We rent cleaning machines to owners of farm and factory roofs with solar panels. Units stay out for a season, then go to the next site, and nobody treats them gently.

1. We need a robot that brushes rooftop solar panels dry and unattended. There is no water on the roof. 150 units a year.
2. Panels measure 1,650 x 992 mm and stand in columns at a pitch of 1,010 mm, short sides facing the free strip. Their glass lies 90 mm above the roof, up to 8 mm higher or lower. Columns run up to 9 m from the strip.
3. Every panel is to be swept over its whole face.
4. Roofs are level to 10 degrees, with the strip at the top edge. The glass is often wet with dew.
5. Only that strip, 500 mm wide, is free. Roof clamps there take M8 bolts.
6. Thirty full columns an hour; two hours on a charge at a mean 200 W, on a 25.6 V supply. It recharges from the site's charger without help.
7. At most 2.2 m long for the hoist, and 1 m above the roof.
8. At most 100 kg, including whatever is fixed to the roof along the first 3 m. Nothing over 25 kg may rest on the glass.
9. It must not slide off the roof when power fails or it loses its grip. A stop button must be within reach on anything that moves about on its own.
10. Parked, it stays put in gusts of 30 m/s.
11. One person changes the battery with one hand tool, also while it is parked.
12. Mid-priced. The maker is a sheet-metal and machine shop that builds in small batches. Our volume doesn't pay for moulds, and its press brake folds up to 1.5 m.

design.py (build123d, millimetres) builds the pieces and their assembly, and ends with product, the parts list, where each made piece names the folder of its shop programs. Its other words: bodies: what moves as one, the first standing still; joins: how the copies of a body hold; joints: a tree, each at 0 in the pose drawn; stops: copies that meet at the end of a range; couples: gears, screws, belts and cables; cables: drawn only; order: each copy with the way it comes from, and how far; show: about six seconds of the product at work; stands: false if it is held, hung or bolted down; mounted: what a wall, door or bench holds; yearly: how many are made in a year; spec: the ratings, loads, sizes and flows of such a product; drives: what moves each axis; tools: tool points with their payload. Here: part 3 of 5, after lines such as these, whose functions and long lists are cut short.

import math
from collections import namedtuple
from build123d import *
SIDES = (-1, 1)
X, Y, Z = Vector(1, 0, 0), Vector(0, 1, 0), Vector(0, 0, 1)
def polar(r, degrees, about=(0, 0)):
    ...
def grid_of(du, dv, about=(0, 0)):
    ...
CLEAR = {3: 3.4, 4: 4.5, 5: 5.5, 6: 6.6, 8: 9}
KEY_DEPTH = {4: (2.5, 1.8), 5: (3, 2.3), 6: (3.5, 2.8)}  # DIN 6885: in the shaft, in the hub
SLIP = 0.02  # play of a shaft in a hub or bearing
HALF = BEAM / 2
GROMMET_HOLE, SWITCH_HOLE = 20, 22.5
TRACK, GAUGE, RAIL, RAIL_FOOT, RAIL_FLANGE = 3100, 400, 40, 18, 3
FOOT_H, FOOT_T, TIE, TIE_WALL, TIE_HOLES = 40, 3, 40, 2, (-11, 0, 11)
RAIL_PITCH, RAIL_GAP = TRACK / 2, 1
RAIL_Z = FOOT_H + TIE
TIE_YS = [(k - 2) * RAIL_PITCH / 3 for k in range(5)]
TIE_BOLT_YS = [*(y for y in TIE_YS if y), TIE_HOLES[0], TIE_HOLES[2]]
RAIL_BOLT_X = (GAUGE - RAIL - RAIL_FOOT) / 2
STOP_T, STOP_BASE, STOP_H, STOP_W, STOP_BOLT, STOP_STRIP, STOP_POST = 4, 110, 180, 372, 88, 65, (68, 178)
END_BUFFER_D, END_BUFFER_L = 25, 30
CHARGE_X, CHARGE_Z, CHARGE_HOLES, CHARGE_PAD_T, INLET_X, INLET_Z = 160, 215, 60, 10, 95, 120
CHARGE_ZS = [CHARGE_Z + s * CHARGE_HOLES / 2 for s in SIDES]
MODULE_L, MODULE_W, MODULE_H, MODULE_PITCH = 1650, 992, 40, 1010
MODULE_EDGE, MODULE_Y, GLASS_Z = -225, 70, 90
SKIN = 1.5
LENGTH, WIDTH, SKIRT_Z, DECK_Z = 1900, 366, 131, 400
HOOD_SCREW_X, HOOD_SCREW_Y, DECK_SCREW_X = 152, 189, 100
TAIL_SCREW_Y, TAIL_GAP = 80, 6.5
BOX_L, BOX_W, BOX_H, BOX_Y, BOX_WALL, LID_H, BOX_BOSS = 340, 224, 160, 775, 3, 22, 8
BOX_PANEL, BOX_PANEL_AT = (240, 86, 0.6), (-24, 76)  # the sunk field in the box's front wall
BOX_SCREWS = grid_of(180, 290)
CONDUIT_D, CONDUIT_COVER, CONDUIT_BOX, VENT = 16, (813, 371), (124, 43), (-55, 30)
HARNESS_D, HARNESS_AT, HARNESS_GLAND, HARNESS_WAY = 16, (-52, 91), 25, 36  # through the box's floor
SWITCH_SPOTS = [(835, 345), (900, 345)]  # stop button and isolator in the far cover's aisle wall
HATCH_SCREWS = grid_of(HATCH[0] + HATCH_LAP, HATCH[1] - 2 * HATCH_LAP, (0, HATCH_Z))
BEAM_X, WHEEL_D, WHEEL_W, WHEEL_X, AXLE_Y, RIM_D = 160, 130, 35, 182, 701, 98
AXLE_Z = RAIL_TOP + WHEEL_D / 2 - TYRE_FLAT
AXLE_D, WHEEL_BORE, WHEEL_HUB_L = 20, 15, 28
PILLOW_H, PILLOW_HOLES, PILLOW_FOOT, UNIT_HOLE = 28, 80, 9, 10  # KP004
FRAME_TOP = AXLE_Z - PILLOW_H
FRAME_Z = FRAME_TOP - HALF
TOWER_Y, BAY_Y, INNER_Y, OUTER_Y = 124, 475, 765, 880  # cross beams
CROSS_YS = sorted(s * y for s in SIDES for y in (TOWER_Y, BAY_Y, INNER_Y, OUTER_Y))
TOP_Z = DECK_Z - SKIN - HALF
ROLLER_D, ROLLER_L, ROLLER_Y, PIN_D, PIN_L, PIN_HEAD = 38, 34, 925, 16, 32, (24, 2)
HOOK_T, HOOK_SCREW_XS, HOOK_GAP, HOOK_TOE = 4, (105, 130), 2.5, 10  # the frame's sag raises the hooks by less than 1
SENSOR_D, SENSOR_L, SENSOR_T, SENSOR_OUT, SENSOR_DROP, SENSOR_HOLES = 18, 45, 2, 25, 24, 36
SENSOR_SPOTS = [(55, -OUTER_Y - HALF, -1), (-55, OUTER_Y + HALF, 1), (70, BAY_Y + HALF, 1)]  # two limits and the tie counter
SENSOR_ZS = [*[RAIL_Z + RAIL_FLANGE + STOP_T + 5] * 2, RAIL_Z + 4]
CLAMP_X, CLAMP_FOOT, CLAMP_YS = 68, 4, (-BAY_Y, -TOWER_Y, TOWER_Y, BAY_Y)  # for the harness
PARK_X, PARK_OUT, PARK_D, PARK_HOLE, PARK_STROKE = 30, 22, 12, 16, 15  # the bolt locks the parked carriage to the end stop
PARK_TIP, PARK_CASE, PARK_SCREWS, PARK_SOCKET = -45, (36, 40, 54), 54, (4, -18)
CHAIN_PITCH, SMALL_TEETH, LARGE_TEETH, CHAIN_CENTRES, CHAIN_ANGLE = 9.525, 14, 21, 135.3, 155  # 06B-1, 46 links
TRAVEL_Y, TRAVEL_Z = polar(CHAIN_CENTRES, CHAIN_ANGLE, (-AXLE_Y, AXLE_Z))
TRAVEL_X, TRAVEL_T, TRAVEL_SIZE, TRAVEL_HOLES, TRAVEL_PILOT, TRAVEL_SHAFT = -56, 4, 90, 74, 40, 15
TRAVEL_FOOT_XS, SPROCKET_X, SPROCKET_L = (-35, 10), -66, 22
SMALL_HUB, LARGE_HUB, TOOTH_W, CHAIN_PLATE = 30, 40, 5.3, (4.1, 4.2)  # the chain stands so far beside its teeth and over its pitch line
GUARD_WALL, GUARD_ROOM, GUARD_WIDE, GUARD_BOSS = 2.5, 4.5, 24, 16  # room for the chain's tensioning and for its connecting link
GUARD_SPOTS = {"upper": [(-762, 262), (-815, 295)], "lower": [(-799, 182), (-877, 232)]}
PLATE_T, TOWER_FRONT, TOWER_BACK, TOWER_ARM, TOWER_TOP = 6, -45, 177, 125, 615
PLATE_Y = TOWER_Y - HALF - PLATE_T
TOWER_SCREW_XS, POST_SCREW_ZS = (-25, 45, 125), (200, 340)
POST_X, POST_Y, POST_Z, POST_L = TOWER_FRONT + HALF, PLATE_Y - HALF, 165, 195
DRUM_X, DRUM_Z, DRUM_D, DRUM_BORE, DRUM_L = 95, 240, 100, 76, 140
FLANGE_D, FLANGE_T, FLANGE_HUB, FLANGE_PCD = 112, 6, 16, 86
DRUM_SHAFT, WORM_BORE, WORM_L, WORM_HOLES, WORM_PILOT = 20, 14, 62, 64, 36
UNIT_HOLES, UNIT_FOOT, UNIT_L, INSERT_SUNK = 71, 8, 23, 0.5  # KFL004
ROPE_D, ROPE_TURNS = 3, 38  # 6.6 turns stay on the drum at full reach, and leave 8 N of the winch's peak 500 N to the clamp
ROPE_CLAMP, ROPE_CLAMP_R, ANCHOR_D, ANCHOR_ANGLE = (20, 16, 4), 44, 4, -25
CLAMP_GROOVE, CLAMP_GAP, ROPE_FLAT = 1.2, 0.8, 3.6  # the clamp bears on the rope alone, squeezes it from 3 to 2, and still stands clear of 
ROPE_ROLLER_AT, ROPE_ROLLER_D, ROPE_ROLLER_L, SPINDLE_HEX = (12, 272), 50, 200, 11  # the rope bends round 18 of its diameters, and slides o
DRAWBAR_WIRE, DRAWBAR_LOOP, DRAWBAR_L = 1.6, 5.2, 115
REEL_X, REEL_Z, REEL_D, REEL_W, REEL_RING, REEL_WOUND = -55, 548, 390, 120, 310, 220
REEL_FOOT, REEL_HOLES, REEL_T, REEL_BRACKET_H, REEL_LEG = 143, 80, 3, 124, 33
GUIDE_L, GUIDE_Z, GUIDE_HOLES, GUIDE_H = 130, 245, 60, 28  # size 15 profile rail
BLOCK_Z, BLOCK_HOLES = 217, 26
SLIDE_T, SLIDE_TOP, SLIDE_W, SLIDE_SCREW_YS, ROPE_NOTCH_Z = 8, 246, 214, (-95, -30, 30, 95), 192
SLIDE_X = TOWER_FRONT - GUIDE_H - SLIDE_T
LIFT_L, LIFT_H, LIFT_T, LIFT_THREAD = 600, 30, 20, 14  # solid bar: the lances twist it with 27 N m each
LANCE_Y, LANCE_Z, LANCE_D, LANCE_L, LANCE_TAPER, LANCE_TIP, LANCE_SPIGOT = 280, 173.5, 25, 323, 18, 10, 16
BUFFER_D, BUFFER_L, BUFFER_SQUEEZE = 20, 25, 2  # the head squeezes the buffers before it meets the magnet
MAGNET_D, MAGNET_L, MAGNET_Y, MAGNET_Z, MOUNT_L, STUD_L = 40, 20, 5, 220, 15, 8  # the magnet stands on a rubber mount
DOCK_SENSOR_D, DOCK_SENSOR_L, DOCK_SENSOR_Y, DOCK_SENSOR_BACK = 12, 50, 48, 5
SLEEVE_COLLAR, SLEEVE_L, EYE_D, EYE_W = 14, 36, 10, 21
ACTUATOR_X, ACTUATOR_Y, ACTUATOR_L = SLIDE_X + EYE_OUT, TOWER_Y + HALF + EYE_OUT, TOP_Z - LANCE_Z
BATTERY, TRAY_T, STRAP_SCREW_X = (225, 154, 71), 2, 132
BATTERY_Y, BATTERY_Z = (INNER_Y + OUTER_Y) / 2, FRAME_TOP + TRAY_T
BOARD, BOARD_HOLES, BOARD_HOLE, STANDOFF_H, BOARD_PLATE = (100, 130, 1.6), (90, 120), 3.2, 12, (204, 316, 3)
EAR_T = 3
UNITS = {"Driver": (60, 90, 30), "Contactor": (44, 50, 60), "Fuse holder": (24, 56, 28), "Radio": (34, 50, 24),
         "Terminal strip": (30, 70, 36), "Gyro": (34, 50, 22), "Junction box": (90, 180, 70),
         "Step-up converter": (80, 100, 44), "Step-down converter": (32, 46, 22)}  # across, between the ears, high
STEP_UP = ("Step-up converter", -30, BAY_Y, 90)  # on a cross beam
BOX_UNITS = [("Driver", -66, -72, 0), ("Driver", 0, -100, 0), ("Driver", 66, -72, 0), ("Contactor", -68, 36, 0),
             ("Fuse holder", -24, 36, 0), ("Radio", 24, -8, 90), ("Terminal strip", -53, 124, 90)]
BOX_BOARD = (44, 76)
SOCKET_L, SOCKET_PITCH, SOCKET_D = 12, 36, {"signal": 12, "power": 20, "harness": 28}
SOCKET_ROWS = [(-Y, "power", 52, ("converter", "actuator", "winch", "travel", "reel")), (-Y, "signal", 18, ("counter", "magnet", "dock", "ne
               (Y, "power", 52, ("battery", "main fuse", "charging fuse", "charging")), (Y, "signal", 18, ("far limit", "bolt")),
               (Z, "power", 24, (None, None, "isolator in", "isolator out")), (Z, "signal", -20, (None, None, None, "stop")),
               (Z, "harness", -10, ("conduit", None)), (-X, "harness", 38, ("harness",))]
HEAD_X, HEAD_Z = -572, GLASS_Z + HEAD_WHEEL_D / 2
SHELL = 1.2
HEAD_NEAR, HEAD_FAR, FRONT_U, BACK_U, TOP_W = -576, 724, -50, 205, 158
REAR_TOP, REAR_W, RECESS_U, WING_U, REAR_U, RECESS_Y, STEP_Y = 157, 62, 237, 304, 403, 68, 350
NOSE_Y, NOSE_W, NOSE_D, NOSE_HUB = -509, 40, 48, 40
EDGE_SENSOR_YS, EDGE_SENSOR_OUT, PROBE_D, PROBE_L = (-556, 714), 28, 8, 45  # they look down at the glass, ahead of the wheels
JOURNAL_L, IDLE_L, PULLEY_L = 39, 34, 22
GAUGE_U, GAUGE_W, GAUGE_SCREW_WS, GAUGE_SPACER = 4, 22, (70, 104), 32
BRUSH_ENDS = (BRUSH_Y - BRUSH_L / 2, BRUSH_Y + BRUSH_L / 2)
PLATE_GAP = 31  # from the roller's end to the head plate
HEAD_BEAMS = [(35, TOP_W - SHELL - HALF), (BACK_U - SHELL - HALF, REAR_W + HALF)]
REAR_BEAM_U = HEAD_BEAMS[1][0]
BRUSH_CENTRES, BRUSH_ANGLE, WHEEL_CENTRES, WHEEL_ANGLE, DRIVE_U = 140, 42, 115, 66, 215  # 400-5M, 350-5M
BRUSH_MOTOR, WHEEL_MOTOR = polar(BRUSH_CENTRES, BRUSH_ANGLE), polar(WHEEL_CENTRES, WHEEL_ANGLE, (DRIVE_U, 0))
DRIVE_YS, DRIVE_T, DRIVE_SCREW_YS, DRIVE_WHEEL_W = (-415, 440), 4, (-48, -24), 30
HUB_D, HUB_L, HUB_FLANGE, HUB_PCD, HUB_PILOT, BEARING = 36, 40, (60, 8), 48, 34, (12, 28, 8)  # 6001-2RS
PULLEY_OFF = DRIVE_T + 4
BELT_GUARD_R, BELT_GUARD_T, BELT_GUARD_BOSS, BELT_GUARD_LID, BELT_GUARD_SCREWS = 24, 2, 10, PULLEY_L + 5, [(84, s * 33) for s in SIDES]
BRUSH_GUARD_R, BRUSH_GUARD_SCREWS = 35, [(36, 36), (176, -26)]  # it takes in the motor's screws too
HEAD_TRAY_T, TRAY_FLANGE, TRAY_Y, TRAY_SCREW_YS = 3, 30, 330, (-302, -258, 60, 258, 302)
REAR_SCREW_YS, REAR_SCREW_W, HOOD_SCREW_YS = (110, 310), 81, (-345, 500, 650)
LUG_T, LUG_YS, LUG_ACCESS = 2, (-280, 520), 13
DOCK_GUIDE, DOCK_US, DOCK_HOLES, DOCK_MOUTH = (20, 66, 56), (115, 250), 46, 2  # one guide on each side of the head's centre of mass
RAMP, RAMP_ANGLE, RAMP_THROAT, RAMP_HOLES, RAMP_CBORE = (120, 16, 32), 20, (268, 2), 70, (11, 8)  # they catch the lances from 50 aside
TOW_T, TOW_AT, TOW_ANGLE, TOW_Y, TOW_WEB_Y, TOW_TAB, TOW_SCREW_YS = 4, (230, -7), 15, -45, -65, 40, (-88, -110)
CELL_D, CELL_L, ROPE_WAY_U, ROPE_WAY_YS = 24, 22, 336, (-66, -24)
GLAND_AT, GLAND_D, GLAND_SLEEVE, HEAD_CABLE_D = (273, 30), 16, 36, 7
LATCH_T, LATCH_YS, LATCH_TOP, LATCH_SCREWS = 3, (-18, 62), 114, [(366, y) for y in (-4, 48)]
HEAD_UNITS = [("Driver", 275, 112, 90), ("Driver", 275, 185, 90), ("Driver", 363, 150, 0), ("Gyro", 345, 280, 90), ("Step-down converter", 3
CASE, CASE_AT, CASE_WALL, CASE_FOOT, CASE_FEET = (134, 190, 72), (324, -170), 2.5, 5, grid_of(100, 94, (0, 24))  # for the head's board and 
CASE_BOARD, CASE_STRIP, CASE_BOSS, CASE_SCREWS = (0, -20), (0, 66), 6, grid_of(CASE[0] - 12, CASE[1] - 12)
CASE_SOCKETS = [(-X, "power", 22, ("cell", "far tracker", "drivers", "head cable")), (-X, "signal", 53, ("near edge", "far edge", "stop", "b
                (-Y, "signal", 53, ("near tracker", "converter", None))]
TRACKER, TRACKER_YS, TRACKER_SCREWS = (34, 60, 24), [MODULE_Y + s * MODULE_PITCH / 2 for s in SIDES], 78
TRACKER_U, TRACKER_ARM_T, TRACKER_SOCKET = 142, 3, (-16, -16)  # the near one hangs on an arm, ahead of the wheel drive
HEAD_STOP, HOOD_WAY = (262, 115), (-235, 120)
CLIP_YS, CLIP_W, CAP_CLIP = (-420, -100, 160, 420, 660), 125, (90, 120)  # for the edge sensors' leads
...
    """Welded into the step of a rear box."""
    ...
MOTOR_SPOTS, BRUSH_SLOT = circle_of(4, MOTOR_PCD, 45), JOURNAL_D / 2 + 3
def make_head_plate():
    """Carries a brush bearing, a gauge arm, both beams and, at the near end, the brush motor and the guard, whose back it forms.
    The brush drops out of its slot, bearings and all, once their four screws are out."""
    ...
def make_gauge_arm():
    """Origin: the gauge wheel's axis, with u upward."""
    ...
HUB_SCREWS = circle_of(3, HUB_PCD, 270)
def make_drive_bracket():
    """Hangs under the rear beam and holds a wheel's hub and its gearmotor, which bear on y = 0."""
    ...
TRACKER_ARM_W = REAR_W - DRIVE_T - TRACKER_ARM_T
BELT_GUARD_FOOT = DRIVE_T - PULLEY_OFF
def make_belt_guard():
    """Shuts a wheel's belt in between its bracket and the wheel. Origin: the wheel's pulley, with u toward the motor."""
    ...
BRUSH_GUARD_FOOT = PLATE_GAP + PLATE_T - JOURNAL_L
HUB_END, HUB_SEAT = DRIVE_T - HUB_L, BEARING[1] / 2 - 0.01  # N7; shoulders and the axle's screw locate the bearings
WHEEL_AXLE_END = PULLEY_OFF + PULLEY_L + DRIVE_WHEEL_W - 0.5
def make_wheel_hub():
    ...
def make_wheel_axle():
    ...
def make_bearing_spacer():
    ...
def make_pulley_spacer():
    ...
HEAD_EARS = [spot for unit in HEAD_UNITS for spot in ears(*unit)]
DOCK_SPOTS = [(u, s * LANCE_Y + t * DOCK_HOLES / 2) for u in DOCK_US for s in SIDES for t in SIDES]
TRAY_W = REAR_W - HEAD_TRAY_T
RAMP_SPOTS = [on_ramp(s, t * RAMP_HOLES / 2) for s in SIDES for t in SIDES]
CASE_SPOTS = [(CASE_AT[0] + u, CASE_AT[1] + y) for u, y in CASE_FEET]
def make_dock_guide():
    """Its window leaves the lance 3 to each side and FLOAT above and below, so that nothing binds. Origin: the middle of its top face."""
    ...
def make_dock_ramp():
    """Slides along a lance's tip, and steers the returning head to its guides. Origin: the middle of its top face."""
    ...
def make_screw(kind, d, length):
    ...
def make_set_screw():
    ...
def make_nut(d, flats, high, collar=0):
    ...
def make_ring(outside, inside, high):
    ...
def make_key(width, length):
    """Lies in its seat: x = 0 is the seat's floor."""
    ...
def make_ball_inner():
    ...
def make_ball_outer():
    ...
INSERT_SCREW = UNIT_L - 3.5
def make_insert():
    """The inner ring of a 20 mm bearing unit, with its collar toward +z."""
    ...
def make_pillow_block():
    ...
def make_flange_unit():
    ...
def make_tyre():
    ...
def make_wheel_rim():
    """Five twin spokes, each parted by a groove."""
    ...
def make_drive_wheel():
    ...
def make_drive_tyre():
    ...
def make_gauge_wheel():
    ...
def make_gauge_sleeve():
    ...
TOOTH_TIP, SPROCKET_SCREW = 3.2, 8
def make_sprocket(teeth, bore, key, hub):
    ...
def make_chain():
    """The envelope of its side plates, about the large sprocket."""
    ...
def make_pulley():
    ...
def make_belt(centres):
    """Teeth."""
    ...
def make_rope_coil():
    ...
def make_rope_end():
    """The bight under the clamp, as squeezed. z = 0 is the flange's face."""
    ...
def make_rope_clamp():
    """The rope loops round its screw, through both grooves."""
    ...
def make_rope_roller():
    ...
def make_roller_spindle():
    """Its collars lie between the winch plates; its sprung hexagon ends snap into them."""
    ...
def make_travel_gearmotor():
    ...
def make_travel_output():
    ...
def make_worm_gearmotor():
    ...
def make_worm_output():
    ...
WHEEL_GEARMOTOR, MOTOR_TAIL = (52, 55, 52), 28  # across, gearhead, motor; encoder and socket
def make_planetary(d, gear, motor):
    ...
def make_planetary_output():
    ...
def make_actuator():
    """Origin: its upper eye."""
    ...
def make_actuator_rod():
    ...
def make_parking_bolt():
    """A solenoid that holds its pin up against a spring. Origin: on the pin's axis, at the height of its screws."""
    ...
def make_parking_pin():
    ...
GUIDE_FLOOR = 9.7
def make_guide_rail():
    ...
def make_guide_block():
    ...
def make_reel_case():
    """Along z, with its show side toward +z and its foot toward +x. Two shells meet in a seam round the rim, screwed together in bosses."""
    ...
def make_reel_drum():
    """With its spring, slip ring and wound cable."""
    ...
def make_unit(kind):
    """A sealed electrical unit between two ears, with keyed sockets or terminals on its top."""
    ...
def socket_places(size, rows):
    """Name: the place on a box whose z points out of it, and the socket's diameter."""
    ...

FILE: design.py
def junction_sockets():
    wide, long, high = UNITS["Junction box"]
    return socket_places((long, wide, high), SOCKET_ROWS)


def case_sockets():
    return socket_places(CASE, CASE_SOCKETS)


def sockets(places):
    """Round sockets, each with its key."""
    for place, d in places.values():
        extrude(place * disc(d), amount=SOCKET_L, dir=place.z_axis.direction)
        extrude(place * centred(3, 2, 0, (d / 2 - 0.5, 0)), amount=SOCKET_L, dir=place.z_axis.direction)


def make_junction_box():
    wide, long, high = UNITS["Junction box"]
    with BuildPart() as p:
        slab("z", centred(long, wide, 4), 0, high)
        slab("z", centred(long + 24, 16, 4), 0, EAR_T)
        holes("z", ears("Junction box", 0, 0, 90), CLEAR[4], 0, EAR_T)
        sockets(junction_sockets())
    return p.part


CASE_FLOOR = CASE_WALL + CASE_BOSS
CASE_INSERTS = {3: grid_of(*BOARD_HOLES, CASE_BOARD), 4: ears("Terminal strip", *CASE_STRIP, 90)}


def make_head_enclosure():
    """Its feet stand below z = 0. All its screws go into blind brass inserts."""
    wide, long, high = CASE
    with BuildPart() as p:
        slab("z", centred(wide, long, 6), 0, high)
        cut("z", centred(wide - 2 * CASE_WALL, long - 2 * CASE_WALL, 6 - CASE_WALL), CASE_WALL, high)
        slab("z", [disc(11, spot) for spot in CASE_SCREWS], 0, high)
        holes("z", CASE_SCREWS, 4, high - 8, high)
        slab("z", [disc(14, spot) for spot in CASE_FEET], -CASE_FOOT, 0)
        holes("z", CASE_FEET, 4, -CASE_FOOT, 0.5)
        for d, spots in CASE_INSERTS.items():
            slab("z", [disc(2 * d + 2, spot) for spot in spots], CASE_WALL, CASE_FLOOR)
            holes("z", spots, d, 1.5, CASE_FLOOR)
        sockets(case_sockets())
    return p.part


def make_enclosure_lid():
    with BuildPart() as p:
        slab("z", centred(*CASE[:2], 6), 0, CASE_WALL)
        holes("z", CASE_SCREWS, CLEAR[4], 0, CASE_WALL)
    return p.part


def make_joint_tracker():
    """It hangs from z = 0, and looks down through its window."""
    wide, long, high = TRACKER
    with BuildPart() as p:
        slab("z", centred(wide, long, 4), -high, 0)
        slab("z", centred(20, TRACKER_SCREWS + 16, 4), -EAR_T, 0)
        cut("z", centred(12, long - 14, 3), -high, 1 - high)
        holes("z", [(0, s * TRACKER_SCREWS / 2) for s in SIDES], CLEAR[6], -EAR_T, 0)
        slab("x", disc(SOCKET_D["signal"], TRACKER_SOCKET), 0, wide / 2 + SOCKET_L)
    return p.part


def make_load_cell():
    return shaft([(3, -13), (3, 0), (CELL_D / 2, 0), *chamfered(CELL_D / 2, CELL_L, 1, 2)], ends=[(1, 6)], thread=14)


def make_battery():
    face = BATTERY[1] / 2
    with BuildPart() as p:
        slab("z", centred(*BATTERY[:2], 6), 0, BATTERY[2])
        fillet(p.edges().group_by(Axis.Z)[0], 3)
        slab("y", centred(26, 16, 4, (-70, 55)), 0, face + 10)  # keyed socket, toward the hatch
        slab("z", oblong(-25, 0, 85, face + 30, 10), 50, 60)  # handle
        cut("z", oblong(-18, face, 78, face + 23, 3), 50, 60)
    return p.part


LID_SCREW_Z, LID_T, LID_BEAD = BOX_H - LID_H / 2 - 1, 2.5, (4, 5)


def make_control_box():
    top = BOX_H - BOX_WALL
    with BuildPart() as p:
        slab("z", centred(BOX_W, BOX_L, 10), 0, top)
        cut("z", centred(BOX_W - 2 * BOX_WALL, BOX_L - 2 * BOX_WALL, 7), BOX_WALL, top)
        slab("z", [disc(16, spot) for spot in BOX_SCREWS], 0, BOX_WALL + BOX_BOSS)
        holes("z", BOX_SCREWS, CLEAR[5], 0, BOX_WALL + BOX_BOSS)
        for s in SIDES:
            slab("y", disc(12, (0, LID_SCREW_Z)), s * BOX_L / 2, s * (BOX_L / 2 - 8))
            holes("y", [(0, LID_SCREW_Z)], 4, s * BOX_L / 2, s * (BOX_L / 2 - 8))
        cut("x", centred(*BOX_PANEL[:2], 6, BOX_PANEL_AT), -BOX_W / 2, BOX_PANEL[2] - BOX_W / 2)
        holes("x", [CONDUIT_BOX], GROMMET_HOLE, -BOX_W / 2, -BOX_W / 2 + BOX_WALL)
        holes("x", [CONDUIT_BOX], 28, -BOX_W / 2 + 1.5, -BOX_W / 2 + BOX_WALL)
        holes("z", [HARNESS_AT], HARNESS_GLAND + 0.4, 0, BOX_WALL)
        holes("y", [VENT], 12, -BOX_L / 2, -BOX_L / 2 + BOX_WALL)
    return p.part


def make_box_lid():
    with BuildPart() as p:
        slab("z", centred(BOX_W + 2 * LID_T, BOX_L + 2 * LID_T, 10 + LID_T), BOX_H - LID_H, BOX_H)
        fillet(p.edges().group_by(Axis.Z)[-1], 3)
        slab("z", centred(BOX_W + 2 * LID_BEAD[0], BOX_L + 2 * LID_BEAD[0], 10 + LID_BEAD[0]), BOX_H - LID_H, BOX_H - LID_H + LID_BEAD[1])
        cut("z", centred(BOX_W, BOX_L, 10), BOX_H - LID_H, BOX_H - BOX_WALL)
        holes("y", [(0, LID_SCREW_Z)], CLEAR[4], -BOX_L, BOX_L)
    return p.part


def make_grommet(bores=((CONDUIT_D, (0, 0)),)):
    """bores: the diameter and the place of each lead, over which it is stretched."""
    hole = GROMMET_HOLE / 2
    with BuildPart() as p:
        turned([(0, -3.5), (hole - 0.5, -3.5), (hole + 0.9, -2), (hole + 0.9, -1.5), (hole, -1.5), (hole, 0), (hole + 2, 0), (hole + 2, 2, 1), (0, 2)])
        cut("z", [disc(d + 0.1, spot) for d, spot in bores], -3.5, 2)
    return p.part


LEAD_BORES = [(6, (-4, 0)), (3, (4, 4)), (3, (4, -4))]
CLIP_H = 4


def make_lead_clip():
    """The lead runs along x, CLIP_H over the face that it is stuck to."""
    with BuildPart() as p:
        slab("z", centred(16, 16, 2), 0, 1.5)
        slab("x", outline([(-4, 0), (4, 0), (4, 2 * CLIP_H, 3), (-4, 2 * CLIP_H, 3)]), -4, 4)
        holes("x", [(0, CLIP_H)], 4, -4, 4)
    return p.part


def make_vent():
    return shaft([(6, -6), (6, 0), (11, 0), (11, 9, 3)])


def make_buffer(d, length, stud):
    return shaft([(3, -stud), (3, 0), (d / 2, 0), (d / 2, length, 2)])


def make_magnet_mount():
    return shaft([(3, -STUD_L), (3, 0), (BUFFER_D / 2, 0), (BUFFER_D / 2, MOUNT_L), (3, MOUNT_L), (3, MOUNT_L + STUD_L)])


def make_charger_inlet():
    return sleeve([(9, -20), (9, -14), (11, -14), (11, 0), (15, 0), (15, 3), (11, 3), (11, 14)], [(0, -20), (0, 4), (8, 4), (8, 14)])


def make_stop_button():
    return shaft([(10, -50), (10, -14), (11, -14), (11, 0), (15, 0), (15, 10), (9, 10), (9, 18), (20, 18), (20, 30, 9)])


def make_isolator():
    with BuildPart() as p:
        turned([(0, -50), (10, -50), (10, -14), (11, -14), (11, 0), (18, 0), (18, 10), (0, 10)])
        slab("z", centred(44, 9, 4), 10, 28)
    return p.part


def make_sensor(d, length):
    """A threaded barrel; z = 0 is its face."""
    return shaft([(d / 2 - 1, -length), (d / 2 - 1, 4 - length), (d / 2, 4 - length), *chamfered(d / 2, 0, 1)])


def make_magnet():
    with BuildPart() as p:
        slab("z", disc(MAGNET_D), 0, MAGNET_L)
        holes("z", [(0, 0)], 6, 0, STUD_L + 2)
    return p.part


def charging_block(pole, high):
    with BuildPart() as p:
        slab("z", centred(CHARGE_HOLES + 20, 34, 4), 0, CHARGE_PAD_T - 1)
        slab("z", [Pos(s * 18, 0) * pole for s in SIDES], 0, high)
        holes("z", [(s * CHARGE_HOLES / 2, 0) for s in SIDES], 4, 0, 8)
    return p.part


def make_charging_pad():
    block = charging_block(centred(26, 24, 2), CHARGE_PAD_T)
    with BuildPart() as p:
        add(block)
        slab("z", disc(11.5), -5, 0)  # leads its cable through the cover
    return p.part


def make_charging_contact():
    return charging_block(disc(10), END_GAP - CHARGE_PAD_T)


def make_cable_clamp():
    """Origin: under its screw."""
    with BuildPart() as p:
        slab("y", outline([(-8, 0), (77, 0), (77, 21, 3), (9, 21, 3), (9, CLAMP_FOOT), (-8, CLAMP_FOOT)]), -8, 8)
        cut("y", oblong(12, 7, 74, 18, 2), -8, 8)
        holes("z", [(0, 0)], CLEAR[6], 0, CLAMP_FOOT)
    return p.part


EYE_H, EYE_BORE, EYE_T = 18, 16, 6


def make_eye_bolt():
    with BuildPart() as p:
        turned([(0, -13), (3, -13), (3, 0), (9, 0), (7, 5), (0, 5)])
        slab("y", outline([(-6, 3), (6, 3), (14, 12, 8), (14, EYE_H + 14, 13), (-14, EYE_H + 14, 13), (-14, 12, 8)]), -EYE_T / 2, EYE_T / 2)
        holes("y", [(0, EYE_H)], EYE_BORE, -EYE_T / 2, EYE_T / 2)
    return p.part


def make_gland(d, cable_d, sleeve_l=0):
    """sleeve_l: the length of the tapered spiral that keeps the cable from kinking."""
    r, top = d / 2, d + 7 + sleeve_l
    spiral = [(cable_d / 2 + 1, top)] if sleeve_l else []
    with BuildPart() as p:
        turned([(0, -9), (r, -9), (r, 8), (r + 2.5, 8), (r + 2.5, d + 1), (r - 1.5, d + 7), *spiral, (0, top)])
        slab("z", hexagon(d + 4), 0, 5)
        holes("z", [(0, 0)], cable_d + 0.2, -9, top)
    return p.part


def make_module_frame():
    with BuildPart() as p:
        slab("z", centred(MODULE_L, MODULE_W), -MODULE_H, 0)
        cut("z", centred(MODULE_L - 30, MODULE_W - 30), -MODULE_H, 0)
        cut("z", centred(MODULE_L - 24, MODULE_W - 24), -4, 0)
    return p.part


def make_module_glass():
    with BuildPart() as p:
        slab("z", centred(MODULE_L - 26, MODULE_W - 26), -4, 0)
    return p.part


def make_bearer():
    with BuildPart() as p:
        slab("y", oblong(-20, 0, 20, GLASS_Z - MODULE_H), -1.5 * MODULE_PITCH, 1.5 * MODULE_PITCH)
        cut("y", oblong(-18, 2, 18, GLASS_Z - MODULE_H - 2), -1.5 * MODULE_PITCH, 1.5 * MODULE_PITCH)
    return p.part


# ================================================================ places

def head(u, y, w):
    return Vector(HEAD_X + u, y, HEAD_Z + w)


def upright(y):
    """For a plate drawn in x and z whose metal lies before y."""
    return Location(Plane.XZ.offset(-y))


def spots(place, points, z=0):
    return [place * Pos(u, v, z) for u, v in points]

def key_in(place, d, width, length, z):
    return place * Pos(d / 2 - KEY_DEPTH[width][0], 0, z)


def radial(place, r, z, way=1):
    return place * seat(Vector(way * r, 0, z), way * X)


FLIP = Rot(X=180)
CORNERS = [(s, t) for t in SIDES for s in SIDES]  # across, along: the near two first
FRAME, DECK, BOX = Pos(Z=FRAME_TOP), Pos(Z=DECK_Z), Pos(0, BOX_Y, DECK_Z)
BOX_FLOOR = BOX * Pos(Z=BOX_WALL + BOX_BOSS)
BOX_PLATE = BOX_FLOOR * Pos(Z=BOARD_PLATE[2])
HEAD_FLOOR = HEAD * Pos(Z=REAR_W)
STOPS = [Rot(Z=90 - 90 * t) * Pos(0, TRACK / 2, RAIL_Z + RAIL_FLANGE) for t in SIDES]
MODULES = [Pos(MODULE_EDGE - MODULE_L / 2, MODULE_Y + k * MODULE_PITCH, GLASS_Z) for k in (-1, 0, 1)]
AXLES = [seat((0, t * AXLE_Y, AXLE_Z), X) for t in SIDES]
WHEELS = [seat((s * WHEEL_X, t * AXLE_Y, AXLE_Z), s * X) for s, t in CORNERS]
PILLOWS = [seat((s * (BEAM_X + 8), t * AXLE_Y, AXLE_Z), -s * X) for s, t in CORNERS]
ROLLER_PINS = [seat((s * BEAM_X, t * ROLLER_Y, FRAME_Z - HALF), -Z, Y) for s, t in CORNERS]
NOSE = seat(head(FRONT_U, NOSE_Y, NOSE_W), -X)
SENSOR_BRACKETS = [Pos(x, y, FRAME_Z) * Rot(Z=90 - 90 * t) for x, y, t in SENSOR_SPOTS]
SENSOR_SHELVES = [place * Pos(0, SENSOR_OUT, -SENSOR_DROP) for place in SENSOR_BRACKETS]
TRAVEL_MOTOR = seat((TRAVEL_X, TRAVEL_Y, TRAVEL_Z), -X)
SPROCKETS = [seat((SPROCKET_X, y, z), -X) for y, z in ((TRAVEL_Y, TRAVEL_Z), (-AXLE_Y, AXLE_Z))]
DRUM = seat((DRUM_X, 0, DRUM_Z), Y)
DRUM_ENDS = [seat((DRUM_X, t * DRUM_L / 2, DRUM_Z), -t * Y) for t in SIDES]
WORM = seat((DRUM_X, -PLATE_Y - PLATE_T, DRUM_Z), -Y)
FLANGE_UNITS = [seat((DRUM_X, PLATE_Y + PLATE_T, DRUM_Z), Y), *(seat(head(0, y + t * PLATE_GAP, 0), -t * Y, X) for t, y in zip(SIDES, BRUSH_ENDS))]
REEL = Pos(REEL_X, 0, REEL_Z) * upright(0)
ROPE_ROLLER = seat((ROPE_ROLLER_AT[0], 0, ROPE_ROLLER_AT[1]), Y, X)
ROPE_CLAMPED = DRUM_ENDS[1] * Pos(ROPE_CLAMP_R, 0, -FLANGE_T) * FLIP
PARK = Pos(PARK_X, OUTER_Y + HALF + PARK_OUT, FRAME_Z)
GUIDES = [seat((TOWER_FRONT, t * POST_Y, 0), Z, -X) for t in SIDES]
PIVOTS = [seat((ACTUATOR_X, TOWER_Y + HALF, TOP_Z), Y, X), seat((SLIDE_X, ACTUATOR_Y, LANCE_Z), X, Y)]
MAGNET_SEAT, DOCK_SENSOR = (seat((SLIDE_X, y, MAGNET_Z), -X) for y in (MAGNET_Y, DOCK_SENSOR_Y))
EDGE_SENSORS = [seat(head(FRONT_U, y, NOSE_W), -X) for y in EDGE_SENSOR_YS]
# The carriage's stop button and its isolator, the head's stop button, and the charger's inlet
SWITCHES = [*(seat((WIDTH / 2, y, z), X) for y, z in SWITCH_SPOTS), seat(head(HEAD_STOP[0], -HEAD_NEAR, HEAD_STOP[1]), Y), seat((INLET_X, TRACK / 2, INLET_Z), Y)]
SWITCH_WALLS = (SKIN, SKIN, SHELL, STOP_T)
CONTACTS = [seat((CHARGE_X, LENGTH / 2, CHARGE_Z), Y), seat((CHARGE_X, TRACK / 2 - STOP_T, CHARGE_Z), -Y)]
BATTERY_BAY = Pos(0, BATTERY_Y, BATTERY_Z)
JUNCTION = BATTERY_BAY * Pos(Z=STRAP_H)
JOURNALS = [seat(head(0, y, 0), t * Y) for t, y in zip(SIDES, BRUSH_ENDS)]
# The near gauge arm stands on spacers, outside the guard of the brush's belt.
GAUGE_ARMS = [seat(head(GAUGE_U, y + t * (PLATE_GAP + PLATE_T + out), 0), t * Y) for t, y, out in zip(SIDES, BRUSH_ENDS, (GAUGE_SPACER, 0))]
GAUGES = [place * Pos(Z=PLATE_T) for place in GAUGE_ARMS]
GAUGE_SPOTS = [(w, 0) for w in GAUGE_SCREW_WS]
HUBS = [seat(head(DRIVE_U, y, 0), Y, -X) for y in DRIVE_YS]
BALL_BEARINGS = [hub * Pos(Z=z) for hub in HUBS for z in (HUB_END, DRIVE_T - BEARING[2])]
HEAD_MOTORS = [*(seat(head(WHEEL_MOTOR[0], y, WHEEL_MOTOR[1]), Y) for y in DRIVE_YS),
               seat(head(BRUSH_MOTOR[0], BRUSH_ENDS[0] - PLATE_GAP, BRUSH_MOTOR[1]), -Y)]
PULLEYS = [*(place * Pos(Z=PULLEY_OFF) for place in HEAD_MOTORS + HUBS), JOURNALS[0] * Pos(Z=JOURNAL_L)]
TOW_WAY = Vector(polar(1, TOW_ANGLE)[0], 0, polar(1, TOW_ANGLE)[1])
CELL = seat(head(TOW_AT[0], TOW_Y, TOW_AT[1]), TOW_WAY, TOW_WAY.cross(Y))
TOW_EYE, ROPE_BEND = (CELL * Pos(Z=CELL_L + EYE_H)).position, (ROPE_ROLLER_D + ROPE_D) / 2
ROPE_RUN = (ROPE_ROLLER_AT[0] - TOW_EYE.X, ROPE_ROLLER_AT[1] - TOW_EYE.Z)
ROPE_RISE = math.degrees(math.atan2(*ROPE_RUN[::-1]) + math.asin(ROPE_BEND / math.hypot(*ROPE_RUN)))
ROPE_WAY = X.rotate(Axis.Y, -ROPE_RISE)
DRAWBAR_HOOKED = EYE_BORE / 2 + math.sqrt((DRAWBAR_LOOP - DRAWBAR_WIRE / 2) ** 2 - (EYE_T / 2) ** 2)  # its loop lies on both edges of the eye
DRAWBAR = seat(TOW_EYE + ROPE_WAY * DRAWBAR_HOOKED, ROPE_WAY, ROPE_WAY.cross(Y))
HEAD_GLAND = HEAD * Pos(*GLAND_AT, LATCH_TOP)
HEAD_CASE = HEAD_FLOOR * Pos(*CASE_AT, CASE_FOOT)
CASE_DECK = HEAD_CASE * Pos(Z=CASE_FLOOR)
TRACKER_SEATS = [HEAD * Pos(TRACKER_U, TRACKER_YS[0], TRACKER_ARM_W), HEAD_FLOOR * Pos(REAR_BEAM_U, TRACKER_YS[1])]
LEAD_CLIPS = [*(seat(head(CAP_CLIP[0], y - t * SHELL, CAP_CLIP[1]), -t * Y, X) for t, y in zip(SIDES, (HEAD_NEAR, HEAD_FAR))),
              *(seat(head(BACK_U - SHELL, y, CLIP_W), -X, Y) for y in CLIP_YS)]
END_BUFFERS = [seat((t * BEAM_X, t * (TRACK / 2 - STOP_T), FRAME_Z), -t * Y) for t in SIDES]
CLAMPS = [Pos(CLAMP_X, y, FRAME_TOP) for y in CLAMP_YS]
TAIL_SCREWS = [seat((WIDTH / 2, t * TAIL_SCREW_Y, FRAME_Z), X, Y) for t in SIDES]


def units(kind):
    return [floor * Pos(x, y) * Rot(Z=turn) for floor, layout in ((BOX_PLATE, BOX_UNITS), (HEAD_FLOOR, HEAD_UNITS), (FRAME, [STEP_UP])) for k, x, y, turn in layout if k == kind]


def belt_on(pulley, degrees):
    """At a pulley, with x toward its motor."""
    return seat(pulley.position, pulley.z_axis.direction, Vector(polar(1, degrees)[0], 0, polar(1, degrees)[1]))


WHEEL_BELTS = [belt_on(place, WHEEL_ANGLE) for place in PULLEYS[3:5]]
BRUSH_BELT = belt_on(PULLEYS[5], BRUSH_ANGLE)


# ================================================================ fastenings
# A fixing is a set of like screws. Its places lie on the face that the heads (or washers) bear on;
# the nuts lie at the depth of the grip, and a hammer nut's slot runs along the place's x.
# Screws without a lock nut are set with threadlocker. Those in the ends of shafts carry no torque: keys do.

Fixing = namedtuple("Fixing", "body screw places nut grip washer host", defaults=(None, 0, None, None))
WASHER_T = {"Washer M5": 1.2, "Washer M6": 1.6, "Washer M8": 2, "Thick washer M6": 3, "Plain washer M5": 1}
CAP, BUTTON, HEXAGON = (f"{kind} screw M{{}}x{{}}".format for kind in ("Cap", "Button", "Hexagon"))
HAMMER, LOCK = "Hammer nut M6", "Lock nut M6"


def on(points, out, slot=None):
    return [seat(point, out, slot) for point in points]


FIXINGS = {
    "ties": Fixing("track", BUTTON(6, 55), on([(s * RAIL_BOLT_X, y, RAIL_Z + RAIL_FLANGE) for y in TIE_BOLT_YS for s in SIDES], Z), LOCK, RAIL_FLANGE + TIE + FOOT_T),
    "end stops": Fixing("track", BUTTON(6, 16), [stop * Pos(s * RAIL_BOLT_X, -STOP_BOLT, STOP_T) for stop in STOPS for s in SIDES], LOCK, STOP_T + RAIL_FLANGE),
    "charger": Fixing("track", BUTTON(4, 10), on([(CHARGE_X, TRACK / 2, z) for z in CHARGE_ZS], Y)),
    "cross beams": Fixing("carriage", BUTTON(8, 40), [seat((s * (BEAM_X + SLOT_FLOOR), y, FRAME_Z), s * X) for s in SIDES for y in CROSS_YS]),
    "pillows": Fixing("carriage", CAP(6, 20), on([(s * BEAM_X, t * AXLE_Y + k * PILLOW_HOLES / 2, FRAME_TOP + PILLOW_FOOT) for s, t in CORNERS for k in SIDES], Z, Y),
                      HAMMER, PILLOW_FOOT, "Thick washer M6"),
    "near wheels": Fixing("near axle", BUTTON(6, 12), [place * Pos(Z=WHEEL_HUB_L) for place in WHEELS[:2]], washer="Washer M6"),
    "far wheels": Fixing("far axle", BUTTON(6, 12), [place * Pos(Z=WHEEL_HUB_L) for place in WHEELS[2:]], washer="Washer M6"),
    "rollers": Fixing("carriage", BUTTON(6, 40), [place * Pos(Z=PIN_L) for place in ROLLER_PINS], HAMMER, PIN_L),
    "hooks": Fixing("carriage", CAP(6, 12), [seat((s * x, t * (OUTER_Y + HALF + HOOK_T), FRAME_Z), t * Y, X) for s, t in CORNERS for x in HOOK_SCREW_XS], HAMMER, HOOK_T),
    "sensors": Fixing("carriage", CAP(6, 10), [place * seat((s * SENSOR_HOLES / 2, SENSOR_T, 0), Y, X) for place in SENSOR_BRACKETS for s in SIDES], HAMMER, SENSOR_T),
    "parking bolt": Fixing("carriage", CAP(6, 10), [PARK * seat((s * PARK_SCREWS / 2, EAR_T - PARK_OUT, 0), Y, X) for s in SIDES], HAMMER, EAR_T),
    "motor bracket": Fixing("carriage", CAP(6, 12), on([(x, -y, FRAME_TOP + TRAVEL_T) for x in TRAVEL_FOOT_XS for y in (INNER_Y, OUTER_Y)], Z), HAMMER, TRAVEL_T),
    "travel motor": Fixing("carriage", CAP(6, 14), spots(TRAVEL_MOTOR, grid_of(TRAVEL_HOLES, TRAVEL_HOLES), TRAVEL_T)),
    **{f"{half} guard": Fixing("carriage", CAP(4, 20), on([(TRAVEL_X - TRAVEL_T - GUARD_BOSS, y, z) for y, z in points], -X)) for half, points in GUARD_SPOTS.items()},
    "clamps": Fixing("carriage", CAP(6, 12), [place * Pos(Z=CLAMP_FOOT) for place in CLAMPS], HAMMER, CLAMP_FOOT),
    "step-up": Fixing("carriage", BUTTON(4, 10), spots(FRAME, ears(*STEP_UP), EAR_T), "Hammer nut M4", EAR_T),
    "drum": Fixing("drum", BUTTON(4, 16), [spot * FLIP for end in DRUM_ENDS for spot in spots(end, DRUM_SCREWS, -FLANGE_T)]),
    "rope clamp": Fixing("drum", HEXAGON(6, 10), [ROPE_CLAMPED * Pos(Z=CLAMP_GAP + ROPE_CLAMP[2])]),
    # Where no driver reaches in service, hexagon heads take a spanner.
    **{name: Fixing(body, screw, spots(place, [(s * UNIT_HOLES / 2, 0) for s in SIDES], UNIT_FOOT), washer="Thick washer M6") for name, body, screw, place in
       zip(("drum bearing", "near brush bearing", "far brush bearing"), ("carriage", "head", "head"), (CAP(6, 18), HEXAGON(6, 16), HEXAGON(6, 16)), FLANGE_UNITS)},
    "worm": Fixing("carriage", CAP(6, 70), spots(WORM, grid_of(WORM_HOLES, WORM_HOLES), WORM_L)),
    "keepers": Fixing("carriage", CAP(6, 20), [seat((x, t * (PLATE_Y + PLATE_T), z), t * Y) for t in SIDES for x, z in KEEPER_SPOTS]),
    **{f"{end} post": Fixing("carriage", CAP(6, 14), on([(x, t * (PLATE_Y + PLATE_T), z) for x, z in POST_SPOTS], t * Y, Z), HAMMER, PLATE_T) for end, t in zip(("near", "far"), SIDES)},
    **{name: Fixing("carriage", CAP(6, 14), [seat((x, t * PLATE_Y, z), -t * Y, X) for t in SIDES for x in TOWER_SCREW_XS], HAMMER, PLATE_T)
       for name, z in (("tower foot", FRAME_Z), ("top beams", TOP_Z))},
    "reel": Fixing("carriage", CAP(6, 12), on([(REEL_FOOT + REEL_T, y, z) for y, z in grid_of(REEL_HOLES, REEL_HOLES, (0, REEL_Z))], X)),
    "reel bracket": Fixing("carriage", CAP(6, 18), [seat((x, t * (PLATE_Y + PLATE_T), z), t * Y) for t in SIDES for x, z in REEL_SPOTS], LOCK, PLATE_T + REEL_T),
    "guide rails": Fixing("carriage", CAP(4, 16), on([(TOWER_FRONT - GUIDE_FLOOR, y, z) for y, z in grid_of(2 * POST_Y, GUIDE_HOLES, (0, GUIDE_Z))], -X, Z), "Hammer nut M4", GUIDE_FLOOR),
    "guide blocks": Fixing("lift", CAP(4, 12), on([(SLIDE_X, y, z) for y, z in BLOCK_SPOTS], -X)),
    "lift beam": Fixing("lift", CAP(6, 20), on([(SLIDE_X + SLIDE_T, y, LANCE_Z) for y in SLIDE_SCREW_YS], X)),
    "lances": Fixing("lift", BUTTON(8, 25), on([(SLIDE_X, t * LANCE_Y, LANCE_Z) for t in SIDES], X), washer="Washer M8"),
    "upper pivot": Fixing("carriage", CAP(6, 45), [PIVOTS[0] * Pos(Z=SLEEVE_L)], HAMMER, SLEEVE_L, "Washer M6"),
    "lower pivot": Fixing("lift", CAP(6, 50), [PIVOTS[1] * Pos(Z=SLEEVE_L)], washer="Washer M6"),
    "battery": Fixing("carriage", CAP(6, 12), spots(BATTERY_BAY, STRAP_SPOTS, TRAY_T), HAMMER, 2 * TRAY_T),
    "junction": Fixing("carriage", BUTTON(4, 8), spots(JUNCTION, ears("Junction box", 0, 0, 90), EAR_T), "Clinch nut M4", EAR_T + TRAY_T, host="Battery strap-1"),
    "contact": Fixing("carriage", BUTTON(4, 8), on([(CHARGE_X, LENGTH / 2 - SKIN, z) for z in CHARGE_ZS], -Y)),
    "hatch": Fixing("carriage", BUTTON(5, 8), on([(x, LENGTH / 2 + SKIN, z) for x, z in HATCH_SCREWS], Y), "Clinch nut M5", 2 * SKIN, host="Far cover-1"),
    "cover ends": Fixing("carriage", BUTTON(8, 20), [seat((s * BEAM_X, t * LENGTH / 2, FRAME_Z), t * Y) for s, t in CORNERS]),
    "decks": Fixing("carriage", BUTTON(6, 8), spots(DECK, grid_of(2 * DECK_SCREW_X, 2 * TOWER_Y)), HAMMER, SKIN),
    **{f"{end} hood foot": Fixing("carriage", BUTTON(5, 8), spots(DECK, [(s * HOOD_SCREW_X, t * HOOD_SCREW_Y) for s in SIDES], SKIN), "Clinch nut M5", 2 * SKIN,
                                  host=f"{end.title()} cover-1") for end, t in zip(("near", "far"), SIDES)},
    "hood tail": Fixing("carriage", BUTTON(6, 16), TAIL_SCREWS, HAMMER, SKIN + TAIL_GAP),
    "box": Fixing("carriage", CAP(5, 20), spots(BOX_PLATE, BOX_SCREWS), "Clinch nut M5", BOARD_PLATE[2] + BOX_BOSS + BOX_WALL + SKIN, host="Far cover-1"),
    "box units": Fixing("carriage", BUTTON(4, 8), spots(BOX_PLATE, BOX_EARS, EAR_T), "Clinch nut M4", EAR_T + BOARD_PLATE[2], host="Board plate-1"),
    "box board": Fixing("carriage", CAP(3, 8), spots(BOX_FLOOR, grid_of(*BOARD_HOLES, BOX_BOARD), STANDOFF_H + BOARD[2])),
    "lid": Fixing("carriage", BUTTON(4, 8), [BOX * seat((0, t * (BOX_L / 2 + LID_T), LID_SCREW_Z), t * Y) for t in SIDES]),
    "brush end": Fixing("brush", BUTTON(5, 12), [PULLEYS[5] * Pos(Z=PULLEY_L)], washer="Washer M5"),
    **{f"{end} gauge wheel": Fixing("head", BUTTON(6, 30), [place * Pos(Z=GAUGE_W)], washer="Washer M6") for end, place in zip(("near", "far"), GAUGES)},
    **{f"{end} gauge arm": Fixing("head", HEXAGON(6, length), spots(place, GAUGE_SPOTS, PLATE_T), washer="Washer M6") for end, place, length in zip(("near", "far"), GAUGE_ARMS, (50, 16))},
    "head frame": Fixing("head", BUTTON(8, 25), [seat(head(u, y + t * (PLATE_GAP + PLATE_T), w), t * Y) for t, y in zip(SIDES, BRUSH_ENDS) for u, w in HEAD_BEAMS]),
    **{f"{name} motor": Fixing("head", BUTTON(5, length), spots(place, MOTOR_SPOTS, wall), washer="Washer M5")
       for name, place, wall, length in zip(("near", "far", "brush"), HEAD_MOTORS, (DRIVE_T, DRIVE_T, PLATE_T), (12, 12, 16))},
    **{f"{name} pulley": Fixing(f"{name} rotor", BUTTON(5, 12), [place * Pos(Z=PULLEY_L)], washer="Washer M5") for name, place in zip(("near", "far", "brush"), PULLEYS)},
    **{f"{end} hub": Fixing("head", BUTTON(5, 12), spots(place, HUB_SCREWS, DRIVE_T)) for end, place in zip(("near", "far"), HUBS)},
    **{f"{end} wheel": Fixing(f"{end} wheel", BUTTON(5, 12), [place * Pos(Z=WHEEL_AXLE_END + 0.5)], washer="Washer M5") for end, place in zip(("near", "far"), HUBS)},
    **{f"{end} drive bracket": Fixing("head", CAP(6, length), on([head(REAR_BEAM_U, at + y, REAR_W - grip) for y in DRIVE_SCREW_YS], -Z, Y), HAMMER, grip)
       for end, at, grip, length in zip(("near", "far"), DRIVE_YS, (DRIVE_T + TRACKER_ARM_T, DRIVE_T), (14, 12))},
    **{f"{end} belt guard": Fixing("head", CAP(4, 16), spots(place, BELT_GUARD_SCREWS, BELT_GUARD_FOOT + BELT_GUARD_BOSS), "Clinch nut M4", BELT_GUARD_BOSS + DRIVE_T,
                                   host=f"Drive bracket-{k}") for k, end, place in zip((1, 2), ("near", "far"), WHEEL_BELTS)},
    "brush guard": Fixing("head", CAP(4, 16), spots(BRUSH_BELT, BRUSH_GUARD_SCREWS, BRUSH_GUARD_FOOT + BELT_GUARD_BOSS)),
    **{f"{end} tracker": Fixing("head", CAP(6, length), [place * seat((0, s * TRACKER_SCREWS / 2, -EAR_T), -Z, Y) for s in SIDES], nut, grip)
       for end, place, length, nut, grip in zip(("near", "far"), TRACKER_SEATS, (14, 10), (LOCK, HAMMER), (EAR_T + TRACKER_ARM_T, EAR_T))},
    "dock guides": Fixing("head", CAP(6, 70), on([head(u, y, TRAY_W - DOCK_GUIDE[2]) for u, y in DOCK_SPOTS], -Z), LOCK, HEAD_TRAY_T + DOCK_GUIDE[2], "Washer M6"),
    "dock ramps": Fixing("head", CAP(5, 30), on([head(u, y, TRAY_W - RAMP[2] + RAMP_CBORE[1]) for u, y in RAMP_SPOTS], -Z), "Clinch nut M5",
                         HEAD_TRAY_T + RAMP[2] - RAMP_CBORE[1], "Plain washer M5", "Head tray-1"),
    "tray": Fixing("head", CAP(6, 10), on([head(REAR_BEAM_U, y, TRAY_W) for y in TRAY_SCREW_YS], -Z, Y), HAMMER, HEAD_TRAY_T),
    "hood lugs": Fixing("head", CAP(6, 10), on([head(LUG_U + LUG_T, y, HEAD_BEAMS[0][1]) for y in LUG_YS], X, Y), HAMMER, LUG_T),
    "tow front": Fixing("head", CAP(6, 12), on([head(LUG_U + TOW_T, y, HEAD_BEAMS[0][1]) for y in TOW_SCREW_YS], X, Y), HAMMER, TOW_T),
    "tow rear": Fixing("head", CAP(6, 14), on([head(REAR_BEAM_U, y, TRAY_W - TOW_T) for y in TOW_SCREW_YS], -Z, Y), HAMMER, TOW_T + HEAD_TRAY_T),
    "latch bracket": Fixing("head", BUTTON(6, 16), on([head(u, y, TRAY_W) for u, y in LATCH_SCREWS], -Z), LOCK, LATCH_T + HEAD_TRAY_T),
    "head units": Fixing("head", BUTTON(4, 8), spots(HEAD_FLOOR, HEAD_EARS, EAR_T), "Clinch nut M4", EAR_T + HEAD_TRAY_T, host="Head tray-1"),
    "enclosure": Fixing("head", BUTTON(4, 8), on([head(u, y, TRAY_W) for u, y in CASE_SPOTS], -Z)),
    "head board": Fixing("head", CAP(3, 8), spots(CASE_DECK, CASE_INSERTS[3], BOARD[2])),
    "head strip": Fixing("head", BUTTON(4, 8), spots(CASE_DECK, CASE_INSERTS[4], EAR_T)),
    "enclosure lid": Fixing("head", BUTTON(4, 8), spots(HEAD_CASE, CASE_SCREWS, CASE[2] + CASE_WALL)),
    "nose": Fixing("head", CAP(6, 45), [NOSE * Pos(Z=PIN_L)], LOCK, PIN_L + SHELL),
    "brush hood": Fixing("head", CAP(6, 10), on([head(BACK_U, y, REAR_W + HALF) for y in HOOD_SCREW_YS], X, Y), HAMMER, SHELL, "Washer M6"),
    "rear boxes": Fixing("head", BUTTON(4, 8), on([head(REAR_U, t * y, REAR_SCREW_W) for t in SIDES for y in REAR_SCREW_YS], X), "Clinch nut M4", SHELL + HEAD_TRAY_T, host="Head tray-1"),
}


def fasteners():
    """Every screw, washer and nut: piece, copy, fixing, place."""
    found, counts = [], {}
    for key, f in FIXINGS.items():
        for place in f.places:
            nut = place * Pos(Z=-f.grip) * (Location() if "Hammer" in (f.nut or "") else FLIP)
            for piece, spot in ((f.screw, place * Pos(Z=WASHER_T.get(f.washer, 0))), (f.washer, place), (f.nut, nut)):
                if piece:
                    counts[piece] = counts.get(piece, 0) + 1
                    found.append((piece, f"{piece}-{counts[piece]}", key, spot))
    return found


FASTENERS = fasteners()
SCREWS = sorted({f.screw for f in FIXINGS.values()})


def every(piece, shape=None):
    """All copies of one fastener, in the order of their numbers."""
    if shape is None:
        kind, _, size = piece.split()
        shape = make_screw(kind, *map(int, size[1:].split("x")))
    return [place * shape for name, _, _, place in FASTENERS if name == piece]


if __name__ == "__main__":
    rail, tie, roof_foot = make_rail(), make_tie(), make_roof_foot()
    end_stop, end_buffer, lock_nut = make_end_stop(), make_buffer(END_BUFFER_D, END_BUFFER_L, 12), make_nut(6, 10, 5.2, 1.8)
    bearer, module_frame, module_glass = make_bearer(), make_module_frame(), make_module_glass()
    long_beam, cross_beam, axle = make_long_beam(), make_cross_beam(), make_axle()
    pillow_block, insert, wheel_rim = make_pillow_block(), make_insert(), make_wheel_rim()
    tyre, key_5, key_6 = make_tyre(), make_key(5, 20), make_key(6, 20)
    roller_pin, guide_roller, hook = make_roller_pin(), make_guide_roller(), make_hook()
    sensor_bracket, track_sensor, nut_18 = make_sensor_bracket(), make_sensor(SENSOR_D, SENSOR_L), make_nut(18, 24, 4)
    cable_clamp, winch_plate, post = make_cable_clamp(), make_winch_plate(), make_post()
    top_beam, flange_unit, set_screw = make_top_beam(), make_flange_unit(), make_set_screw()
    drum_flange, drum_spacer, guide_rail = make_drum_flange(), make_drum_spacer(), make_guide_rail()
    guide_block, lance, buffer = make_guide_block(), make_lance(), make_buffer(BUFFER_D, BUFFER_L, STUD_L)
    probe, nut_8, pivot_sleeve = make_sensor(PROBE_D, PROBE_L), make_nut(8, 13, 4), make_pivot_sleeve()
    nut_22, driver, terminal_strip = make_nut(22, 27, 5), make_unit("Driver"), make_unit("Terminal strip")
    standoff, controller_board, grommet = make_ring(STANDOFF_HOLE, 3, STANDOFF_H), make_controller_board(), make_grommet()
    gauge_wheel, gauge_sleeve, planetary_output = make_gauge_wheel(), make_gauge_sleeve(), make_planetary_output()
    head_plate, head_beam, wheel_gearmotor = make_head_plate(), make_head_beam(), make_planetary(*WHEEL_GEARMOTOR)
    wheel_hub, ball_outer, ball_inner = make_wheel_hub(), make_ball_outer(), make_ball_inner()
    bearing_spacer, pulley_spacer, wheel_axle = make_bearing_spacer(), make_pulley_spacer(), make_wheel_axle()
    rope_keeper, nut_12, stop_button = make_rope_keeper(), make_nut(DOCK_SENSOR_D, 18, 6), make_stop_button()
    gauge_arm, belt_guard, dock_ramp, lead_clip = make_gauge_arm(), make_belt_guard(), make_dock_ramp(), make_lead_clip()
    key_4, pulley, wheel_belt = make_key(4, 16), make_pulley(), make_belt(WHEEL_CENTRES)
    drive_wheel, dock_guide, hood_lug = make_drive_wheel(), make_dock_guide(), make_hood_lug()
    drive_bracket, drive_tyre, joint_tracker = make_drive_bracket(), make_drive_tyre(), make_joint_tracker()
    end_cap, step_plate = make_end_cap(), make_step_plate()

    assembly = Compound(children=[
        # The track, and the modules beside it
        *[Pos(Y=t * RAIL_PITCH / 2) * Rot(Z=90 - 90 * s) * Pos(GAUGE / 2, 0, RAIL_Z) * rail for s, t in CORNERS],  # Rail
        *[Pos(0, y, FOOT_H + TIE / 2) * tie for y in TIE_YS],  # Tie
        *[Pos(s * RAIL_BOLT_X, y, 0) * roof_foot for y in TIE_YS for s in SIDES],  # Roof foot
        *[place * end_stop for place in STOPS],  # End stop
        *[place * end_buffer for place in END_BUFFERS],  # End buffer
        *[place * Pos(Z=-STOP_T) * FLIP * lock_nut for place in END_BUFFERS],  # Stud nut
        CONTACTS[1] * make_charging_contact(),  # Charging contact-1
        SWITCHES[3] * make_charger_inlet(),  # Charger inlet-1
        *[Pos(MODULE_EDGE - f * MODULE_L, MODULE_Y, 0) * bearer for f in (0.2, 0.8)],  # Module bearer
        *[place * module_frame for place in MODULES],  # Module frame
        *[place * module_glass for place in MODULES],  # Module glass

        # Frame and running gear
        *[seat((s * BEAM_X, 0, FRAME_Z), s * Y, s * X) * long_beam for s in SIDES],  # Long beam
        *[seat((0, y, FRAME_Z), X) * cross_beam for y in CROSS_YS],  # Cross beam
        *[place * axle for place in AXLES],  # Axle
        *[place * pillow_block for place in PILLOWS],  # Pillow block
        *[place * insert for place in PILLOWS],  # Pillow insert
        *[place * wheel_rim for place in WHEELS],  # Wheel rim
        *[place * tyre for place in WHEELS],  # Tyre
        *[key_in(place, *key) * key_5 for place in AXLES for key in AXLE_KEYS[:2]],  # Key 5x20
        key_in(AXLES[0], *AXLE_KEYS[2]) * key_6,  # Key 6x20
        *[place * roller_pin for place in (*ROLLER_PINS, NOSE)],  # Roller pin
        *[place * Pos(Z=ROLLER_PLAY) * guide_roller for place in ROLLER_PINS],  # Guide roller
        *[Pos(Y=t * (OUTER_Y + HALF + HOOK_T / 2), Z=FRAME_Z) * Rot(Z=90 - 90 * s) * upright(0) * hook for s, t in CORNERS],  # Hook
        *[place * sensor_bracket for place in SENSOR_BRACKETS],  # Sensor bracket
        *[Pos(shelf.position.X, shelf.position.Y, z) * FLIP * track_sensor for shelf, z in zip(SENSOR_SHELVES, SENSOR_ZS)],  # Track sensor
        *[shelf * side * nut_18 for shelf in SENSOR_SHELVES for side in (Pos(Z=SENSOR_T), FLIP)],  # Thin nut M18
        *[place * cable_clamp for place in CLAMPS],  # Cable clamp
        PARK * make_parking_bolt(),  # Parking bolt-1
        PARK * make_parking_pin(),  # Parking pin-1
        # Travel drive
        Pos(TRAVEL_X, TRAVEL_Y, FRAME_TOP) * make_motor_bracket(),  # Motor bracket-1
        TRAVEL_MOTOR * make_travel_gearmotor(),  # Travel gearmotor-1
        TRAVEL_MOTOR * make_travel_output(),  # Travel output-1
        SPROCKETS[0] * make_sprocket(SMALL_TEETH, TRAVEL_SHAFT, 5, SMALL_HUB),  # Small sprocket-1
        SPROCKETS[1] * make_sprocket(LARGE_TEETH, AXLE_D, 6, LARGE_HUB),  # Large sprocket-1
        seat(SPROCKETS[1].position, -X, Vector(0, *polar(1, CHAIN_ANGLE))) * make_chain(),  # Chain-1
        Pos(0, -AXLE_Y, AXLE_Z) * make_upper_guard(),  # Upper guard-1
        Pos(0, -AXLE_Y, AXLE_Z) * make_lower_guard(),  # Lower guard-1
        # Winch tower
        *[upright(y) * winch_plate for y in (-PLATE_Y, PLATE_Y + PLATE_T)],  # Winch plate
        *[Pos(POST_X, t * POST_Y, POST_Z + POST_L / 2) * post for t in SIDES],  # Post
        *[seat((0, t * TOWER_Y, TOP_Z), X) * top_beam for t in SIDES],  # Top beam
        *[place * flange_unit for place in FLANGE_UNITS],  # Flange unit
        *[place * insert for place in FLANGE_UNITS],  # Flange insert
        *[radial(place, AXLE_D / 2 - SLIP / 2 + 5, INSERT_SCREW) * set_screw for place in PILLOWS + FLANGE_UNITS],  # Set screw
        *[radial(place, d / 2 - SLIP / 2 + 5, SPROCKET_SCREW, -1) * set_screw for place, d in zip(SPROCKETS, (TRAVEL_SHAFT, AXLE_D))],  # Set screw
        DRUM * make_drum_shaft(),  # Drum shaft-1
        key_in(DRUM, *DRUM_KEYS[0]) * key_5,  # Key 5x20
        *[key_in(DRUM, *key) * key_6 for key in DRUM_KEYS[1:]],  # Key 6x20
        DRUM * make_drum_barrel(),  # Drum barrel-1
        DRUM * make_rope_coil(),  # Wound rope-1
        ROPE_CLAMPED * make_rope_end(),  # Rope end-1
        ROPE_CLAMPED * Pos(Z=CLAMP_GAP) * make_rope_clamp(),  # Rope clamp-1
        *[seat((x, 0, z), Y) * rope_keeper for x, z in KEEPER_SPOTS],  # Rope keeper
        *[place * drum_flange for place in DRUM_ENDS],  # Drum flange
        *[place * Pos(Z=-FLANGE_T - SPACER_L) * drum_spacer for place in DRUM_ENDS],  # Drum spacer
        WORM * make_worm_gearmotor(),  # Winch gearmotor-1
        WORM * make_worm_output(),  # Winch output-1
        ROPE_ROLLER * make_rope_roller(),  # Rope roller-1
        ROPE_ROLLER * make_roller_spindle(),  # Roller spindle-1
        Pos(REEL_FOOT, 0, REEL_Z) * make_reel_bracket(),  # Reel bracket-1
        REEL * make_reel_case(),  # Reel case-1
        REEL * make_reel_drum(),  # Reel drum-1
        # Dock lift
        *[Pos(Z=GUIDE_Z) * place * guide_rail for place in GUIDES],  # Guide rail
        *[Pos(Z=BLOCK_Z) * place * guide_block for place in GUIDES],  # Guide block
        Location(Plane.YZ.offset(SLIDE_X)) * make_slide_plate(),  # Slide plate-1
        seat((SLIDE_X - LIFT_T, 0, LANCE_Z), X, Y) * make_lift_beam(),  # Lift beam-1
        *[seat((SLIDE_X - LIFT_T, t * LANCE_Y, LANCE_Z), -X) * lance for t in SIDES],  # Lance
        *[seat((SLIDE_X, y, z), -X) * buffer for y, z in BUFFER_SPOTS],  # Buffer
        MAGNET_SEAT * make_magnet_mount(),  # Magnet mount-1
        MAGNET_SEAT * Pos(Z=MOUNT_L) * make_magnet(),  # Dock magnet-1
        DOCK_SENSOR * Pos(Z=MOUNT_L + MAGNET_L - DOCK_SENSOR_BACK) * make_sensor(DOCK_SENSOR_D, DOCK_SENSOR_L),  # Dock sensor-1
        *[DOCK_SENSOR * side * nut_12 for side in (Location(), Pos(Z=-SLIDE_T) * FLIP)],  # Thin nut M12
        *[place * pivot_sleeve for place in PIVOTS],  # Pivot sleeve
        Pos(ACTUATOR_X, ACTUATOR_Y, TOP_Z) * make_actuator(),  # Lift actuator-1
        Pos(ACTUATOR_X, ACTUATOR_Y, TOP_Z) * make_actuator_rod(),  # Actuator rod-1
